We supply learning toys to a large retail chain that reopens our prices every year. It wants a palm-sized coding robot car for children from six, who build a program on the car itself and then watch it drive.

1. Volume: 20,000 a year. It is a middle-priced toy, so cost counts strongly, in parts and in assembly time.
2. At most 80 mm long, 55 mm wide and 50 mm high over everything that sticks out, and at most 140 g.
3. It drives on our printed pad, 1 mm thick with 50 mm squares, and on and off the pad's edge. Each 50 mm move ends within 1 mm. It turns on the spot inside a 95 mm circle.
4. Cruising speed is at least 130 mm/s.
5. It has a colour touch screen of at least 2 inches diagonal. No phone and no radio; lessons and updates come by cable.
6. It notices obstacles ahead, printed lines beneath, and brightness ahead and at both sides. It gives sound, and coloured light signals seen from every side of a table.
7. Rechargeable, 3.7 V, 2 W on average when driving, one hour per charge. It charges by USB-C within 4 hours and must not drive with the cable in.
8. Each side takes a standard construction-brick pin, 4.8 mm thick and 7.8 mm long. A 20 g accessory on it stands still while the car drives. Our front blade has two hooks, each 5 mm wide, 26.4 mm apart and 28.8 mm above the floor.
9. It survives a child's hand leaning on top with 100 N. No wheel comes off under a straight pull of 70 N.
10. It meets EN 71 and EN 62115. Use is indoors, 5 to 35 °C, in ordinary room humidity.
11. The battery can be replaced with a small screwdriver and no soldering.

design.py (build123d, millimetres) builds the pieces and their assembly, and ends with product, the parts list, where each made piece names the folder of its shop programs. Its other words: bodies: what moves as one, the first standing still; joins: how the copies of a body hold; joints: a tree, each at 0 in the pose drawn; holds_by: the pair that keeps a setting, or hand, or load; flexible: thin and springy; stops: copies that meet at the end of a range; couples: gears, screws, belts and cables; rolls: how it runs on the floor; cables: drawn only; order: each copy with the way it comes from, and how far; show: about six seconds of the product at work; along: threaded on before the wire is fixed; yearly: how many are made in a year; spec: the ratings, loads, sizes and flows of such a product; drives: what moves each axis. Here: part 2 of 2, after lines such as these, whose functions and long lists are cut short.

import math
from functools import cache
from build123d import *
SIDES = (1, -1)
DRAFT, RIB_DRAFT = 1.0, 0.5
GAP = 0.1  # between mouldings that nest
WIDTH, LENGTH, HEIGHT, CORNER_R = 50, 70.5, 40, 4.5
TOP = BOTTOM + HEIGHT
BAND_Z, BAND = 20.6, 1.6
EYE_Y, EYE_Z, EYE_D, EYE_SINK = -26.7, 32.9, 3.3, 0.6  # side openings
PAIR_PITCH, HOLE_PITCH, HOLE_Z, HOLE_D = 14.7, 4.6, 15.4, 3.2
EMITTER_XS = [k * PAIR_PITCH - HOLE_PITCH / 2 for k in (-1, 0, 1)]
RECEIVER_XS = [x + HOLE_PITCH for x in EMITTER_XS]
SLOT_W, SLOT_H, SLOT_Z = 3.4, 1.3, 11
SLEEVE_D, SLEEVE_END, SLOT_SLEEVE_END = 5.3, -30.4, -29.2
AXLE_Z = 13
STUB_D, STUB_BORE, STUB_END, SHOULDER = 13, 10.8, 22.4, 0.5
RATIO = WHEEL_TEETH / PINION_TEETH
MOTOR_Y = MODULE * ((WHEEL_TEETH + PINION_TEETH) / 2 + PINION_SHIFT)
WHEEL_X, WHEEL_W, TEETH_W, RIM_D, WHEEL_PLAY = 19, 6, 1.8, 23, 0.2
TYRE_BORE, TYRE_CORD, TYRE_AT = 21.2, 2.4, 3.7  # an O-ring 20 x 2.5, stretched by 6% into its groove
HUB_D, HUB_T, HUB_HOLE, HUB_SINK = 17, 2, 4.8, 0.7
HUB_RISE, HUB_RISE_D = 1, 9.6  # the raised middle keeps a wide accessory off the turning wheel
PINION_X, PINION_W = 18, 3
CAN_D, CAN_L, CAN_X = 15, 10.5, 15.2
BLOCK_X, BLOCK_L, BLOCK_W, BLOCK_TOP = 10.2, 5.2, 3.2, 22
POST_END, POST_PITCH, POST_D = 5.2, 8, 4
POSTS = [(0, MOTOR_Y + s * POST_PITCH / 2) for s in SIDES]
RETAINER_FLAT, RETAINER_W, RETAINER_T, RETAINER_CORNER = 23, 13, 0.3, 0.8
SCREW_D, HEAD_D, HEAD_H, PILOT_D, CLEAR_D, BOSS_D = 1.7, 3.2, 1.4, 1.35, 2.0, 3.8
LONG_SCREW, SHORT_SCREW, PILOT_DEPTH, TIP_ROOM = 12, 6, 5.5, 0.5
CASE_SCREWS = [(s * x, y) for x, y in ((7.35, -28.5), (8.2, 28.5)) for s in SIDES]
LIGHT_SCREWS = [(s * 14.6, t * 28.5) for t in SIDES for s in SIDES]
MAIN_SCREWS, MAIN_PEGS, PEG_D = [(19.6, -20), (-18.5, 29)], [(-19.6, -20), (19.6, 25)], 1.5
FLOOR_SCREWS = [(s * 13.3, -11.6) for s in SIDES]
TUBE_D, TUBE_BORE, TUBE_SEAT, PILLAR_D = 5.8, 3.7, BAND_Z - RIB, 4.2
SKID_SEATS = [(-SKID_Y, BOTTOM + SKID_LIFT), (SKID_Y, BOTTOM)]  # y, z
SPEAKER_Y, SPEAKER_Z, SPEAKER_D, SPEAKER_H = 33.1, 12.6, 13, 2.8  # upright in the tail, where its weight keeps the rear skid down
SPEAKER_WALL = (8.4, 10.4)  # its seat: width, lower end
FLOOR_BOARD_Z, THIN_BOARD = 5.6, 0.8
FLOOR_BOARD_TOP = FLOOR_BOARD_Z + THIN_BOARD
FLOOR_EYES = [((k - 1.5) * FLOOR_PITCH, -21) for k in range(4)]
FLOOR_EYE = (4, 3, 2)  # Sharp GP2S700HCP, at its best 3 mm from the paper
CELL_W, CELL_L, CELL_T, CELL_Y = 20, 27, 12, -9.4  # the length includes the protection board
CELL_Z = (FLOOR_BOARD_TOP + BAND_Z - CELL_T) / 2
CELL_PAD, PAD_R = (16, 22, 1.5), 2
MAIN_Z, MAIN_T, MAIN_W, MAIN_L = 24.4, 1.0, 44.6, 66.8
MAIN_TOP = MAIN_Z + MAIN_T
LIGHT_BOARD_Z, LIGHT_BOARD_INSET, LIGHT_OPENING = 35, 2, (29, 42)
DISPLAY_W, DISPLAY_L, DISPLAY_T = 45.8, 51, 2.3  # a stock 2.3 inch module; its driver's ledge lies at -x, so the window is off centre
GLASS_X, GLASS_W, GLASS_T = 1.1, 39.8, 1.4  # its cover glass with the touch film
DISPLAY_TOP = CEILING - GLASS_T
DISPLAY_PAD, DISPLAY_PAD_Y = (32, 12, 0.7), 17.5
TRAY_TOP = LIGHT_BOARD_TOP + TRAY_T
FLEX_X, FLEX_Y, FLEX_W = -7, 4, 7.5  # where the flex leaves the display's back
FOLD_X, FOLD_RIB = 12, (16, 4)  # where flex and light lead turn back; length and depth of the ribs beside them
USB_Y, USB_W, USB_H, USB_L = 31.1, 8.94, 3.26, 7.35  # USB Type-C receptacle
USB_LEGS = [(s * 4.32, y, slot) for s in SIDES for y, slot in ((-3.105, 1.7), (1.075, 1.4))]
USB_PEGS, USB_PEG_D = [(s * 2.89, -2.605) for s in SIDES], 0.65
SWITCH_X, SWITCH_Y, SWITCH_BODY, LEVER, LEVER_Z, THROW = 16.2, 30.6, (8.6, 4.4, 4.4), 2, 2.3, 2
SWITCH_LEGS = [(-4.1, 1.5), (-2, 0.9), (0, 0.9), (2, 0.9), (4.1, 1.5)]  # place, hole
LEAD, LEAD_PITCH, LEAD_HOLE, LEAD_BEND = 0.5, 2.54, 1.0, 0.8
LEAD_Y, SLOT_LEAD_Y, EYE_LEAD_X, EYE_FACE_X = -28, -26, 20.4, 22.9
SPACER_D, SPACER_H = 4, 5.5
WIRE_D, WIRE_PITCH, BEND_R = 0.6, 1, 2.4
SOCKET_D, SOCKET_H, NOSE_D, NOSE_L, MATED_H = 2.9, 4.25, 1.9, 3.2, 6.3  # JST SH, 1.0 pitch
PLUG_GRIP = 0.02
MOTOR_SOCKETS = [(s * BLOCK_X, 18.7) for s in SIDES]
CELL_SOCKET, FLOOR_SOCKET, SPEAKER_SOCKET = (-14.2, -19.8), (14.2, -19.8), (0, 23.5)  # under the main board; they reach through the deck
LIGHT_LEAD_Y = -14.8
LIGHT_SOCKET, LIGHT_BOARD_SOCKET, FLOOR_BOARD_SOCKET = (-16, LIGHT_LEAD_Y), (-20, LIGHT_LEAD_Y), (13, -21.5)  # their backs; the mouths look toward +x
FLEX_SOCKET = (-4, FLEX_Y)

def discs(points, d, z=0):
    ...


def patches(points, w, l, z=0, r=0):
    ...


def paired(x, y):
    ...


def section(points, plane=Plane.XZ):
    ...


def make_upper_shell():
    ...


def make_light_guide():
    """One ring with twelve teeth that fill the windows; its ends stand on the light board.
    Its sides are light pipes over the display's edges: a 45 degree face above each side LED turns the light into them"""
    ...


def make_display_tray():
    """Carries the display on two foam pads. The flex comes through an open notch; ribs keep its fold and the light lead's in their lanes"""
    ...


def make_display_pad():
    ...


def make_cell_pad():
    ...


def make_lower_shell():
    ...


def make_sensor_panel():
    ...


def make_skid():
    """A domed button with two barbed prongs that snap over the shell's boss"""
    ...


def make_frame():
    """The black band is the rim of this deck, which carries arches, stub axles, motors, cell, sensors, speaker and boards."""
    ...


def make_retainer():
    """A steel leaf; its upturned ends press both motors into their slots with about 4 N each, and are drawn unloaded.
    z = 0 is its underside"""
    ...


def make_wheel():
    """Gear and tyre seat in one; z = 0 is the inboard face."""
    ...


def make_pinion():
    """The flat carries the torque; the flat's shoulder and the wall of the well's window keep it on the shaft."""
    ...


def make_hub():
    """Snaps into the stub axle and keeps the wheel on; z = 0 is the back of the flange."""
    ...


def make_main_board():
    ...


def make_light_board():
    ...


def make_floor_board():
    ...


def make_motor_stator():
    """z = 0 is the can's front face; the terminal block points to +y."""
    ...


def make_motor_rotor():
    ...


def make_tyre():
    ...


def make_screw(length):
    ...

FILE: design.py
def make_display():
    """z = 0 is the module's face, under the cover glass."""
    with BuildPart() as display:
        extrude(patches([(0, 0)], DISPLAY_W, DISPLAY_L, r=0.5), -DISPLAY_T)
        extrude(patches([(GLASS_X, 0)], GLASS_W, DISPLAY_L, r=0.5), GLASS_T)
    return display.part


def make_cell():
    with BuildPart() as cell:
        extrude(patches([(0, 0)], CELL_W, CELL_L), CELL_T)
        fillet(cell.edges().filter_by(Axis.Y), 1.5)
    return cell.part


def make_speaker():
    """The diaphragm faces -z; the back is self-adhesive."""
    r = SPEAKER_D / 2
    with BuildPart() as speaker:
        revolve(section([(0, 0.5), (r - 1.2, 0.7), (r - 1.2, 0), (r, 0), (r, SPEAKER_H - 1.2), (r - 2, SPEAKER_H), (0, SPEAKER_H)]), Axis.Z)
    return speaker.part


def bent_leads(start, reach, rise):
    """Two square leads that leave along +y and are bent up, or down."""
    with BuildPart() as leads:
        for s in SIDES:
            x = s * LEAD_PITCH / 2
            with BuildLine():
                FilletPolyline((x, start, 0), (x, reach, 0), (x, reach, rise), radius=LEAD_BEND if reach - start > 1 else LEAD)
            with BuildSketch(Plane.XZ.offset(-start)):
                with Locations((x, 0)):
                    Rectangle(LEAD, LEAD)
            sweep()
    return leads.part


def make_optical(reach, rise):
    """A 3 mm lamp package looking along -y; y = 0 is the front of its flange."""
    with BuildPart() as lamp:
        with BuildSketch(Plane.XZ):
            Circle(1.5)
        extrude(amount=4.2)
        fillet(lamp.edges().sort_by(Axis.Y)[0], 1.35)
        with BuildSketch(Plane.XZ):
            Circle(1.9)
        extrude(amount=-1)
        add(bent_leads(1, reach, rise))
    return lamp.part


def make_side_sensor():
    """A photoresistor looking along -y; y = 0 is its face."""
    with BuildPart() as sensor:
        with BuildSketch(Plane.XZ):
            Circle(2)
            Rectangle(4, 3.5, mode=Mode.INTERSECT)
        extrude(amount=-1.8)
        with BuildSketch(Plane.XZ):
            Circle(1.1)
        extrude(amount=-0.15, mode=Mode.SUBTRACT)
        add(bent_leads(1.8, EYE_FACE_X - EYE_LEAD_X, MAIN_Z - 1 - EYE_Z))
    return sensor.part


def make_spacer():
    with BuildPart() as spacer:
        extrude(discs([(0, 0)], SPACER_D), SPACER_H)
        extrude(discs([(0, s * LEAD_PITCH / 2) for s in SIDES], 0.8), SPACER_H, mode=Mode.SUBTRACT)
    return spacer.part


def make_floor_sensor():
    w, l, h = FLOOR_EYE
    with BuildPart() as sensor:
        extrude(patches([(0, 0)], w, l, r=0.3), -h)
        extrude(discs(paired(w / 4.5, 0), 1.4, -h), 0.4, mode=Mode.SUBTRACT)
    return sensor.part


def plug_nose(ways, z, grip=0):
    """The plug's keyed section."""
    with BuildSketch(Plane.XY.offset(z)) as nose:
        Rectangle(ways + 0.8 + grip, NOSE_D + grip)
        with Locations(*paired(ways / 2 + 0.4, NOSE_D / 2)):
            Rectangle(0.8, 1, mode=Mode.SUBTRACT)
    return nose.sketch


def make_socket(ways):
    with BuildPart() as socket:
        extrude(patches([(0, 0)], ways + 2, SOCKET_D), SOCKET_H)
        extrude(plug_nose(ways, SOCKET_H), -NOSE_L, mode=Mode.SUBTRACT)
    return socket.part


def make_plug(ways):
    """Drawn where it sits in its socket."""
    with BuildPart() as plug:
        extrude(patches([(0, 0)], ways + 1, SOCKET_D - 0.1, SOCKET_H), MATED_H - SOCKET_H)
        extrude(plug_nose(ways, SOCKET_H, PLUG_GRIP), -NOSE_L)
    return plug.part


def make_flex_socket():
    with BuildPart() as socket:
        extrude(patches([(1.6, 0)], 5.6, FLEX_W + 2.6), 2)
        extrude(patches([(2.9, 0)], 3, FLEX_W + GAP, 0.8), 0.4, mode=Mode.SUBTRACT)
    return socket.part


def make_usb_socket():
    """USB Type-C: the mouth is 8.34 x 2.56 and 6.2 deep, the tongue 6.69 x 0.7."""
    mouth = Plane.XZ.offset(-USB_L / 2).shift_origin((0, USB_L / 2, USB_H / 2))
    with BuildPart() as socket:
        with BuildSketch(mouth):
            RectangleRounded(USB_W, USB_H, 1.3)
        extrude(amount=USB_L)
        with BuildSketch(mouth):
            RectangleRounded(8.34, 2.56, 1.1)
        extrude(amount=6.2, mode=Mode.SUBTRACT)
        with BuildSketch(mouth.offset(1.75)):
            Rectangle(6.69, 0.7)
        extrude(amount=4.45)
        extrude(patches([leg[:2] for leg in USB_LEGS], 0.3, 0.8, -MAIN_T), MAIN_T + USB_H / 2)
        extrude(discs(USB_PEGS, USB_PEG_D - 0.15), -0.7)
    return socket.part


def make_switch_body():
    w, l, h = SWITCH_BODY
    with BuildPart() as body:
        extrude(patches([(0, 0)], w, l), h)
        for x, hole in SWITCH_LEGS:
            extrude(patches([(x, 0)], 0.4, hole - 0.4), -2.4)
        with Locations((0, 0.3, LEVER_Z)):
            Box(LEVER + THROW + 2, 2.1, LEVER + GAP, mode=Mode.SUBTRACT)
        with Locations((0, l / 2, LEVER_Z)):
            Box(LEVER + THROW, 2, LEVER + GAP, mode=Mode.SUBTRACT)
    return body.part


def make_switch_lever():
    with BuildPart() as lever:
        with Locations((0, 0.3, LEVER_Z)):
            Box(LEVER + 2, 2, LEVER)
            Box(LEVER, 5.6, LEVER, align=(Align.CENTER, Align.MIN, Align.CENTER))
    return lever.part


def outboard(side, x, y=0):
    """A place on the axle or motor axis, with z outward and y up."""
    return Plane((side * x, y, AXLE_Z), x_dir=(0, side, 0), z_dir=(side, 0, 0)).location


def on_main(point, turn=0):
    return Location((*point, MAIN_TOP), (0, 0, turn))


def from_below(point, z, turn=0):
    return Location((*point, z), (180, 0, -turn))


def lying(point, z, way=1):
    """A side-entry socket on (or, with way = -1, under) a board's face at height z, with its mouth toward +x."""
    return Plane((*point, z + way * SOCKET_D / 2), x_dir=(0, way, 0), z_dir=(1, 0, 0)).location


if __name__ == "__main__":
    wheel, tyre, hub, pinion = make_wheel(), make_tyre(), make_hub(), make_pinion()
    stator, rotor, skid, cell_pad = make_motor_stator(), make_motor_rotor(), make_skid(), make_cell_pad()
    long_screw, short_screw, display_pad = make_screw(LONG_SCREW), make_screw(SHORT_SCREW), make_display_pad()
    infrared = make_optical(LEAD_Y - SLEEVE_END, MAIN_TOP + 1 - HOLE_Z)
    light_sensor = make_optical(SLOT_LEAD_Y - SLOT_SLEEVE_END, MAIN_TOP + 1 - SLOT_Z)
    side_sensor, spacer, floor_sensor = make_side_sensor(), make_spacer(), make_floor_sensor()
    socket, plug = ({n: make(n) for n in (2, 3, 4, 6)} for make in (make_socket, make_plug))
    two_way, three_way, six_way = from_below(SPEAKER_SOCKET, MAIN_Z), from_below(CELL_SOCKET, MAIN_Z, -90), from_below(FLOOR_SOCKET, MAIN_Z, 90)
    four_way = [on_main(p, 180) for p in MOTOR_SOCKETS]
    light_sockets = [lying(LIGHT_SOCKET, MAIN_TOP), lying(LIGHT_BOARD_SOCKET, LIGHT_BOARD_Z, -1)]
    floor_socket = lying(FLOOR_BOARD_SOCKET, FLOOR_BOARD_TOP)
    assembly = Compound(children=[
        Location() * make_lower_shell(),  # Lower shell-1
        Location() * make_frame(),  # Frame-1
        Location() * make_upper_shell(),  # Upper shell-1
        Location() * make_sensor_panel(),  # Sensor panel-1
        Location() * make_light_guide(),  # Light guide-1
        Location() * make_display_tray(),  # Display tray-1
        Location((0, 0, DISPLAY_TOP)) * make_display(),  # Display-1
        *[Location((0, s * DISPLAY_PAD_Y, TRAY_TOP)) * display_pad for s in SIDES],  # Display pad
        *[outboard(s, WHEEL_X) * wheel for s in SIDES],  # Wheel
        *[outboard(s, WHEEL_X + TYRE_AT) * tyre for s in SIDES],  # Tyre
        *[outboard(s, STUB_END) * hub for s in SIDES],  # Hub
        *[outboard(s, CAN_X, MOTOR_Y) * stator for s in SIDES],  # Motor stator
        *[outboard(s, CAN_X, MOTOR_Y) * rotor for s in SIDES],  # Motor rotor
        *[outboard(s, PINION_X, MOTOR_Y) * pinion for s in SIDES],  # Pinion
        Location((0, MOTOR_Y, POST_END - RETAINER_T)) * make_retainer(),  # Motor retainer-1
        *[Location((0, *seat)) * skid for seat in SKID_SEATS],  # Skid
        Location((0, SPEAKER_Y, SPEAKER_Z), (90 - RIB_DRAFT, 0, 0)) * make_speaker(),  # Speaker-1
        Location((0, CELL_Y, CELL_Z)) * make_cell(),  # Cell-1
        *[Location((0, CELL_Y, z)) * cell_pad for z in (FLOOR_BOARD_TOP, BAND_Z - CELL_PAD[2])],  # Cell pad
        Location((0, 0, MAIN_Z)) * make_main_board(),  # Main board-1
        Location((0, 0, LIGHT_BOARD_Z)) * make_light_board(),  # Light board-1
        Location((0, 0, FLOOR_BOARD_Z)) * make_floor_board(),  # Floor board-1
        *[Location((x, SLEEVE_END, HOLE_Z)) * infrared for x in EMITTER_XS],  # Infrared emitter
        *[Location((x, SLEEVE_END, HOLE_Z)) * infrared for x in RECEIVER_XS],  # Infrared receiver
        Location((0, SLOT_SLEEVE_END, SLOT_Z)) * light_sensor,  # Light sensor-1
        *[Location((s * EYE_FACE_X, EYE_Y, EYE_Z), (0, 0, s * 90)) * side_sensor for s in SIDES],  # Side sensor
        *[on_main(p) * spacer for p in paired(EYE_LEAD_X, EYE_Y)],  # Sensor spacer
        *[Location((*p, FLOOR_BOARD_Z)) * floor_sensor for p in FLOOR_EYES],  # Floor sensor
        on_main((0, USB_Y)) * make_usb_socket(),  # USB socket-1
        on_main((SWITCH_X, SWITCH_Y)) * make_switch_body(),  # Switch body-1
        on_main((SWITCH_X + THROW / 2, SWITCH_Y)) * make_switch_lever(),  # Switch lever-1
        on_main(FLEX_SOCKET) * make_flex_socket(),  # Flex socket-1
        two_way * socket[2],  # Socket 2 way-1
        two_way * plug[2],  # Plug 2 way-1
        three_way * socket[3],  # Socket 3 way-1
        *[place * socket[3] for place in light_sockets],  # Side socket
        *[place * plug[3] for place in (three_way, *light_sockets)],  # Plug 3 way
        *[place * socket[4] for place in four_way],  # Socket 4 way
        *[place * plug[4] for place in four_way],  # Plug 4 way
        six_way * socket[6],  # Socket 6 way-1
        floor_socket * socket[6],  # Floor socket-1
        *[place * plug[6] for place in (six_way, floor_socket)],  # Plug 6 way
        *[from_below(p, TUBE_SEAT) * long_screw for p in CASE_SCREWS],  # Case screw
        *[from_below(p, POST_END - RETAINER_T) * short_screw for p in POSTS],  # Screw
        *[on_main(p) * short_screw for p in MAIN_SCREWS],  # Screw
        *[from_below(p, LIGHT_BOARD_Z) * short_screw for p in LIGHT_SCREWS],  # Screw
        *[from_below(p, FLOOR_BOARD_Z) * short_screw for p in FLOOR_SCREWS],  # Floor screw
    ])


# ---------------------------------------------------------------- wiring and product

UP, DOWN, LEFT, RIGHT = (0, 0, 1), (0, 0, -1), (1, 0, 0), (-1, 0, 0)
PLUG_TOP, PLUG_BOTTOM = MAIN_TOP + MATED_H, MAIN_Z - MATED_H


def copies(name, *numbers):
    return [f"{name}-{n}" for n in numbers]


def wires(colours, across, *route, d=WIRE_D):
    """Wires side by side at the plug's pitch; route: (point, direction) of the middle one."""
    middle = (len(colours) - 1) / 2
    return [{"d": d, "finish": f"{colour} plastic",
             "through": [["body", list(Vector(point) + Vector(across) * (k - middle) * WIRE_PITCH), list(way)] for point, way in route]}
            for k, colour in enumerate(colours)]


def u_turn(x, y, z0, z1, way=1):
    """A half turn from height z0 to z1, entered along x in the sense `way`."""
    rise = z1 - z0
    return [((x, y, z0), (way, 0, 0)), ((x + way * abs(rise) / 2, y, z0 + rise / 2), UP if rise > 0 else DOWN), ((x, y, z1), (-way, 0, 0))]


def loop_under(x, y, z, socket, way):
    """Outward from (x, y, z), back in a loop of slack, and up into a plug under the main board."""
    return [*u_turn(x, y, z, z + 2 * BEND_R, way), ((*socket, z + 3.5 * BEND_R), UP), ((*socket, PLUG_BOTTOM), UP)]


def loop_over(lane, socket):
    """Up past the main board at `lane`, over, and down into the plug."""
    reach = Vector(*socket) - Vector(*lane)
    apex = Vector(*lane, PLUG_TOP + reach.length / 2) + reach / 2
    return [((*lane, BAND_Z + 1.5), UP), ((*lane, PLUG_TOP), UP), (tuple(apex), tuple(reach.normalized())), ((*socket, PLUG_TOP), DOWN)]


# The light lead and the flex each lie in one fold toward the left side, about which the upper shell opens like a book
FOLD_TOP, FOLD_BOTTOM = LIGHT_BOARD_Z - SOCKET_D / 2, MAIN_TOP + 3.2
CELL_LEAD_Z, FLEX_Z, SPEAKER_LEAD_Z = CELL_Z + 1.5, DISPLAY_TOP - DISPLAY_T - GAP, SPEAKER_WALL[1] - 1

# Rails
#   VBUS   5 V, 0.6 A      USB-C socket -> TP4056 charger (0.25 A; it watches the cell's thermistor and drives a red and a green light),
#                          and -> Schottky diode -> VPATH; the controller senses it and then keeps the motors off; D+ and D- carry programs and updates
#   VBAT   3.7 V, 1 A      protected cell -> 3-way lead (plus, minus, thermistor) -> 1 A resettable fuse; about 0.5 A when driving
#   VPATH  3.7 or 4.7 V    VBAT through a P-channel switch that VBUS turns off, so that a charging cell carries no load
#   VSYS   as VPATH, 1 A   VPATH through a P-channel switch that the power switch gates: it is the stop, and cuts both drives
#   5V     5 V, 0.2 A      TPS613222A step-up from VSYS: colour LEDs and backlight
#   3V3    3.3 V, 0.2 A    AP2112K from VSYS: controller, flash, display, sensors
# Loads
#   left and right stepper   one DRV8847 each (1 A) on VSYS, 4-way lead (1 A); no brake, no encoder; sense resistors limit each phase to 0.125 A on ramps, at the pad's edge and while either wheel runs backwards,
#                            and to half of it (0.23 W a motor) at steady speed; off at rest, and when a thermistor above them reads hot
#   speaker                  PAM8302A on VSYS, 2-way lead
#   ten colour LEDs          5V, dimmed to 0.12 A, and one data line, 3-way lead to the light board
#   four floor sensors       3V3, the emitters' switched return and four analogue inputs, 6-way lead
#   front and side sensors   soldered in the main board, analogue inputs; one transistor pulses the front and floor emitters
#   display and touch panel  SPI and I2C, 14-way flex; backlight 0.05 A from 5V
cables = [
    *[w for s, socket in zip(SIDES, MOTOR_SOCKETS) for w in wires(("red", "blue", "yellow", "black"), LEFT, *loop_over((s * BLOCK_X, MOTOR_Y), socket))],
    *wires(("white", "black", "red"), (0, 1, 0), ((-CELL_W / 2, CELL_SOCKET[1], CELL_LEAD_Z), RIGHT), *loop_under(CELL_SOCKET[0] - 4, CELL_SOCKET[1], CELL_LEAD_Z, CELL_SOCKET, -1)),
    *wires(("red", "black"), LEFT, ((0, SPEAKER_Y - SPEAKER_H, SPEAKER_LEAD_Z), (0, -1, 0)), ((*SPEAKER_SOCKET, PLUG_BOTTOM - 2), UP), ((*SPEAKER_SOCKET, PLUG_BOTTOM), UP)),
    *wires(("red", "white", "yellow", "green", "blue", "black"), (0, 1, 0),
           *loop_under(FLOOR_BOARD_SOCKET[0] + MATED_H, FLOOR_BOARD_SOCKET[1], FLOOR_BOARD_TOP + SOCKET_D / 2, FLOOR_SOCKET, 1)),
    *wires(("red", "green", "black"), (0, 1, 0), ((LIGHT_BOARD_SOCKET[0] + MATED_H, LIGHT_LEAD_Y, FOLD_TOP), LEFT), *u_turn(FOLD_X, LIGHT_LEAD_Y, FOLD_TOP, FOLD_BOTTOM),
           ((-4, LIGHT_LEAD_Y, FOLD_BOTTOM), RIGHT), ((LIGHT_SOCKET[0] + MATED_H, LIGHT_LEAD_Y, MAIN_TOP + SOCKET_D / 2), RIGHT)),
    # The display's flex is a ribbon as wide as FLEX_W; only its thickness is drawn
    *wires(("orange",), (0, 1, 0), ((FLEX_X - 4, FLEX_Y, FLEX_Z), LEFT), ((FLEX_X + 2, FLEX_Y, FOLD_TOP), LEFT), *u_turn(FOLD_X, FLEX_Y, FOLD_TOP, FOLD_BOTTOM),
           ((FLEX_SOCKET[0] + 13, FLEX_Y, FOLD_BOTTOM), RIGHT), ((FLEX_SOCKET[0] + 6, FLEX_Y, MAIN_TOP + 1), RIGHT), ((FLEX_SOCKET[0] + 1.5, FLEX_Y, MAIN_TOP + 1), RIGHT), d=0.2),
]

WHITE, BLACK = "white plastic", "#2b2b2b plastic"
MOTOR = "PM stepper motor 15 mm, 2 phases, 18 degrees, 30 ohm, 3.7 V 0.9 W, 2.4 mN m"
SWITCH = "slide switch SPDT, right angle, with detent, 0.3 A"
WHEELS = ("left", "right")
FRONT_SENSORS = [*copies("Infrared emitter", 1, 2, 3), *copies("Infrared receiver", 1, 2, 3), "Light sensor-1"]
UNDER_SOCKETS = ["Socket 2 way-1", "Socket 3 way-1", "Socket 6 way-1"]
MAIN_PARTS = [*copies("Socket 4 way", 1, 2), "Side socket-1", "Flex socket-1", "USB socket-1"]
PLUGGED = [*[(name.replace("Socket", "Plug"), name) for name in (*UNDER_SOCKETS, *copies("Socket 4 way", 1, 2))],
           ("Plug 3 way-2", "Side socket-1"), ("Plug 3 way-3", "Side socket-2"), ("Plug 6 way-2", "Floor socket-1")]
GRID = 50  # one step of a child's program


def put(names, way=UP, travel=30):
    return {"put": [names] if isinstance(names, str) else names, "from": list(way), "travel": travel}


def plug_in(name, way):
    """A plug under the main board comes from the open side of the chassis."""
    return {"put": [name], "path": [[0, 0, -5.5], [20 * way, 0, 0]]}


product = {
    "name": "Coding robot car",
    "yearly": 20000,
    "pieces": {
        "Lower shell": {"folder": "lower_shell", "material": "ABS", "finish": WHITE},
        "Upper shell": {"folder": "upper_shell", "material": "ABS", "finish": WHITE},
        "Frame": {"folder": "frame", "material": "PC", "finish": BLACK},
        "Sensor panel": {"folder": "sensor_panel", "material": "ABS", "finish": BLACK},
        "Light guide": {"folder": "light_guide", "material": "PC", "finish": "#7d857d plastic"},
        "Display tray": {"folder": "display_tray", "material": "ABS", "finish": BLACK},
        "Motor retainer": {"folder": "motor_retainer", "material": "stainless spring steel 301", "finish": "stainless steel", "flexible": True},
        "Wheel": {"folder": "wheel", "material": "acetal (POM)", "finish": BLACK},
        "Hub": {"folder": "hub", "material": "PA6", "finish": BLACK},
        "Pinion": {"folder": "pinion", "material": "PA6", "finish": "#d8d6cc plastic"},
        "Skid": {"folder": "skid", "material": "acetal (POM)", "finish": BLACK},
        "Cell pad": {"folder": "cell_pad", "material": "foam", "finish": "dark grey plastic"},
        "Display pad": {"folder": "display_pad", "material": "foam", "finish": "dark grey plastic"},
        "Main board": {"folder": "main_board", "material": "FR4", "finish": "green plastic"},
        "Light board": {"folder": "light_board", "material": "FR4", "finish": "white plastic"},
        "Floor board": {"folder": "floor_board", "material": "FR4", "finish": "green plastic"},
        "Tyre": {"bought": "ORING 20x2.5", "material": "rubber NBR", "finish": "black rubber"},
        "Motor stator": {"bought": MOTOR, "finish": "zinc steel", "grams": 8.5},
        "Motor rotor": {"bought": MOTOR, "finish": "stainless steel", "grams": 1.3},
        "Display": {"bought": "TFT module 2.3 inch, 320 x 240, 51 x 45.8, with capacitive touch film and cover glass, 3.3 V 0.25 W", "finish": "#a5dff2 plastic", "grams": 15},
        "Cell": {"bought": "lithium-polymer cell 122025, 3.7 V 600 mAh, with protection board and thermistor", "finish": "aluminium", "grams": 13},
        "Speaker": {"bought": "speaker 13 mm, 8 ohm 0.5 W, self-adhesive", "finish": "zinc steel", "grams": 1.2},
        "Infrared emitter": {"bought": "infrared LED 3 mm, 940 nm, 1.3 V 0.03 W, leads formed", "finish": "#101014 plastic", "grams": 0.15},
        "Infrared receiver": {"bought": "phototransistor 3 mm, 940 nm, leads formed", "finish": "#101014 plastic", "grams": 0.15},
        "Light sensor": {"bought": "ambient light phototransistor 3 mm, leads formed", "finish": "#101014 plastic", "grams": 0.15},
        "Side sensor": {"bought": "photoresistor 4 mm, leads formed", "finish": "#4a4a4a plastic", "grams": 0.15},
        "Sensor spacer": {"bought": f"LED spacer, nylon, {SPACER_D} x {SPACER_H}, two holes", "finish": "black plastic", "grams": 0.07},
        "Floor sensor": {"bought": "reflective optical sensor GP2S700HCP, phototransistor output", "finish": "black plastic", "grams": 0.03},
        "USB socket": {"bought": "USB Type-C receptacle GCT USB4105, USB 2.0, 5 V 3 A", "finish": "stainless steel", "grams": 0.7},
        "Switch body": {"bought": SWITCH, "finish": "zinc steel", "grams": 0.5},
        "Switch lever": {"bought": SWITCH, "finish": "black plastic", "grams": 0.05},
        "Flex socket": {"bought": "FPC connector Hirose FH12, 14 way, 0.5 pitch, latching", "finish": "#d9cfb4 plastic", "grams": 0.2},
        "Side socket": {"bought": "connector JST SH SM03B, side entry, 1 A", "finish": "#e8e0c8 plastic", "grams": 0.1},
        "Floor socket": {"bought": "connector JST SH SM06B, side entry, 1 A", "finish": "#e8e0c8 plastic", "grams": 0.2},
        **{f"Socket {n} way": {"bought": f"connector JST SH BM0{n}B, top entry, 1 A", "finish": "#e8e0c8 plastic", "grams": 0.04 * n} for n in (2, 3, 4, 6)},
        **{f"Plug {n} way": {"bought": f"plug JST SHR-0{n}V with crimp contacts, 1 A", "finish": WHITE, "grams": 0.03 * n} for n in (2, 3, 4, 6)},
        "Case screw": {"bought": f"TAPPING {SCREW_D}x{LONG_SCREW}"},
        "Screw": {"bought": f"TAPPING {SCREW_D}x{SHORT_SCREW}"},
        "Floor screw": {"bought": f"TAPPING {SCREW_D}x{SHORT_SCREW}"},
    },
    "bodies": {
        "body": ["Lower shell-1"],
        **{f"{side} wheel": [f"Wheel-{n}", f"Tyre-{n}"] for n, side in enumerate(WHEELS, 1)},
        **{f"{side} rotor": [f"Motor rotor-{n}", f"Pinion-{n}"] for n, side in enumerate(WHEELS, 1)},
        "switch lever": ["Switch lever-1"],
    },
    "joins": [
        *[[f"Hub-{n}", "Frame-1", "snap"] for n in (1, 2)],
        *[[f"Tyre-{n}", f"Wheel-{n}", "press"] for n in (1, 2)],  # held by its stretch, and drawn as stretched
        *[[f"Pinion-{n}", f"Motor rotor-{n}", "press"] for n in (1, 2)],  # a light push fit on a flat, shut in at both ends
        *[[f"Skid-{n}", "Lower shell-1", "snap"] for n in (1, 2)],
        # The speaker and the foam pads are self-adhesive; the pads are drawn at their free thickness
        ["Speaker-1", "Frame-1", "glue"],
        *[[f"Display pad-{n}", "Display-1", "glue"] for n in (1, 2)],
        *[[f"Cell pad-{n}", "Cell-1", "glue"] for n in (1, 2)],
        *[[name, "Main board-1", "solder"] for name in (*MAIN_PARTS, *UNDER_SOCKETS, *FRONT_SENSORS, *copies("Side sensor", 1, 2), "Switch body-1")],
        *[[name, "Floor board-1", "solder"] for name in (*copies("Floor sensor", 1, 2, 3, 4), "Floor socket-1")],
        ["Side socket-2", "Light board-1", "solder"],
        # Plugs hold by friction ribs and spring contacts, and pull out by hand
        *[[plug, socket, "press"] for plug, socket in PLUGGED],
    ],
    "joints": [
        *[{"name": f"{side} wheel", "type": "hinge", "on": "body", "moves": f"{side} wheel", "at": [s * (WHEEL_X + 1.5), 0, AXLE_Z], "axis": [1, 0, 0]} for s, side in zip(SIDES, WHEELS)],
        *[{"name": f"{side} rotor", "type": "hinge", "on": "body", "moves": f"{side} rotor", "at": [s * CAN_X, MOTOR_Y, AXLE_Z], "axis": [1, 0, 0]} for s, side in zip(SIDES, WHEELS)],
        {"name": "power", "type": "slide", "on": "body", "moves": "switch lever", "at": [SWITCH_X, SWITCH_Y, MAIN_TOP + LEVER_Z], "axis": [-1, 0, 0], "range": [0, THROW],
         "holds_by": ["Switch body-1", "Switch lever-1"]},
    ],
    "stops": [{"joint": "power", "at": at, "between": ["Switch lever-1", "Switch body-1"]} for at in (0, THROW)],

    "couples": [{"follows": f"{side} rotor", "drive": f"{side} wheel", "ratio": -RATIO, "between": [f"Pinion-{n}", f"Wheel-{n}"]} for n, side in enumerate(WHEELS, 1)],
    # 1.2 mN m running and 2.4 holding at the motor, times the ratio, at 88%
    "drives": [{"joint": f"{side} wheel", "by": [f"Motor stator-{n}", f"Motor rotor-{n}"], "rated": 0.007, "peak": 0.014, "speed": 660, "brake": False} for n, side in enumerate(WHEELS, 1)],
    "rolls": {"along": [0, -1, 0], "wheels": [[f"{side} wheel", f"Tyre-{n}"] for n, side in enumerate(WHEELS, 1)]},
    "cables": cables,
    "order": [
        {"put": ["Lower shell-1"]},
        put(copies("Skid", 1, 2), DOWN, 10),
        *[{"group": f"{side} motor", "steps": [{"put": [f"Motor stator-{n}", f"Motor rotor-{n}"]}, put(f"Pinion-{n}", (s, 0, 0), 10)]} for n, (s, side) in enumerate(zip(SIDES, WHEELS), 1)],
        {"group": "floor board", "steps": [{"put": ["Floor board-1"]}, put(copies("Floor sensor", 1, 2, 3, 4), DOWN, 10), put("Floor socket-1"), put("Plug 6 way-2", LEFT, 10)]},
        {"group": "main board", "steps": [{"put": ["Main board-1"]}, put(MAIN_PARTS), put(UNDER_SOCKETS, DOWN, 10), put(["Switch body-1", "Switch lever-1"]),
                                          put(copies("Sensor spacer", 1, 2)), put(copies("Side sensor", 1, 2))]},
        {"group": "sensor panel", "steps": [{"put": ["Sensor panel-1"]}, put(FRONT_SENSORS[:6], (0, 1, 0), 10), put("Light sensor-1", (0, 1, 0), 10)]},
        {"group": "cell", "steps": [{"put": ["Cell-1"]}, put("Cell pad-1", DOWN, 10), put("Cell pad-2", UP, 10)]},
        # The chassis is built and plugged up complete, open on all sides; the plugs come crimped on their leads
        {"group": "chassis", "steps": [
            {"put": ["Frame-1"]}, put("@sensor panel", DOWN),
            put("@main board"), put(copies("Screw", 3, 4)),  # the front sensors are soldered now, where the panel holds them
            {"put": copies("Plug 4 way", 1, 2), "path": [[0, 0, 4], [0, MOTOR_Y - MOTOR_SOCKETS[0][1], 0], [0, 0, -40]]},
            put("@left motor", DOWN), put("@right motor", DOWN), put("Motor retainer-1", DOWN), put(copies("Screw", 1, 2), DOWN),
            put("Speaker-1", DOWN), put("Plug 2 way-1", DOWN),
            put("@cell", DOWN), put("@floor board", DOWN), put(copies("Floor screw", 1, 2), DOWN), plug_in("Plug 6 way-1", 1), plug_in("Plug 3 way-1", -1)]},
        put("@chassis"),
        {"put": ["Plug 3 way-2"], "path": [[NOSE_L + GAP, 0, 0], [0, 0, 10]]},
        {"group": "light board", "steps": [{"put": ["Light board-1"]}, put("Side socket-2", DOWN, 10), put("Plug 3 way-3", LEFT, 10)]},
        {"group": "top", "steps": [{"put": ["Upper shell-1"]}, put("Light guide-1", DOWN), put("Display-1", DOWN), put(copies("Display pad", 1, 2), DOWN), put("Display tray-1", DOWN),
                                   put("@light board", DOWN), put(copies("Screw", 5, 6, 7, 8), DOWN)]},
        put("@top"),  # it leans open in a nest at the left side while flex and light lead are plugged in, and is then swung over and lowered
        put(copies("Case screw", 1, 2, 3, 4), DOWN),
        *[step for n, (s, side) in enumerate(zip(SIDES, WHEELS), 1) for step in (
            {"group": f"{side} wheel", "steps": [{"put": [f"Wheel-{n}"]}, put(f"Tyre-{n}", (s, 0, 0), 10)]},
            put(f"@{side} wheel", (s, 0, 0), 15), put(f"Hub-{n}", (s, 0, 0), 15))],
    ],
    "show": [
        {"move": {"power": THROW}, "seconds": 0.4},  # off
        {"move": {"power": 0}, "seconds": 0.4},  # on
        {"light": True, "seconds": 0.6},
        {"move": {"roll": GRID}, "seconds": 1.2},
        {"move": {"roll": 2 * GRID}, "seconds": 1.2},
        {"move": {"roll": 0}, "seconds": 2.2},
    ],
    "spec": {"size": [2 * (STUB_END + HUB_T + HUB_RISE), LENGTH, TOP], "grams": 123, "volts": 3.7, "watts": 2, "run_hours": 1},
}
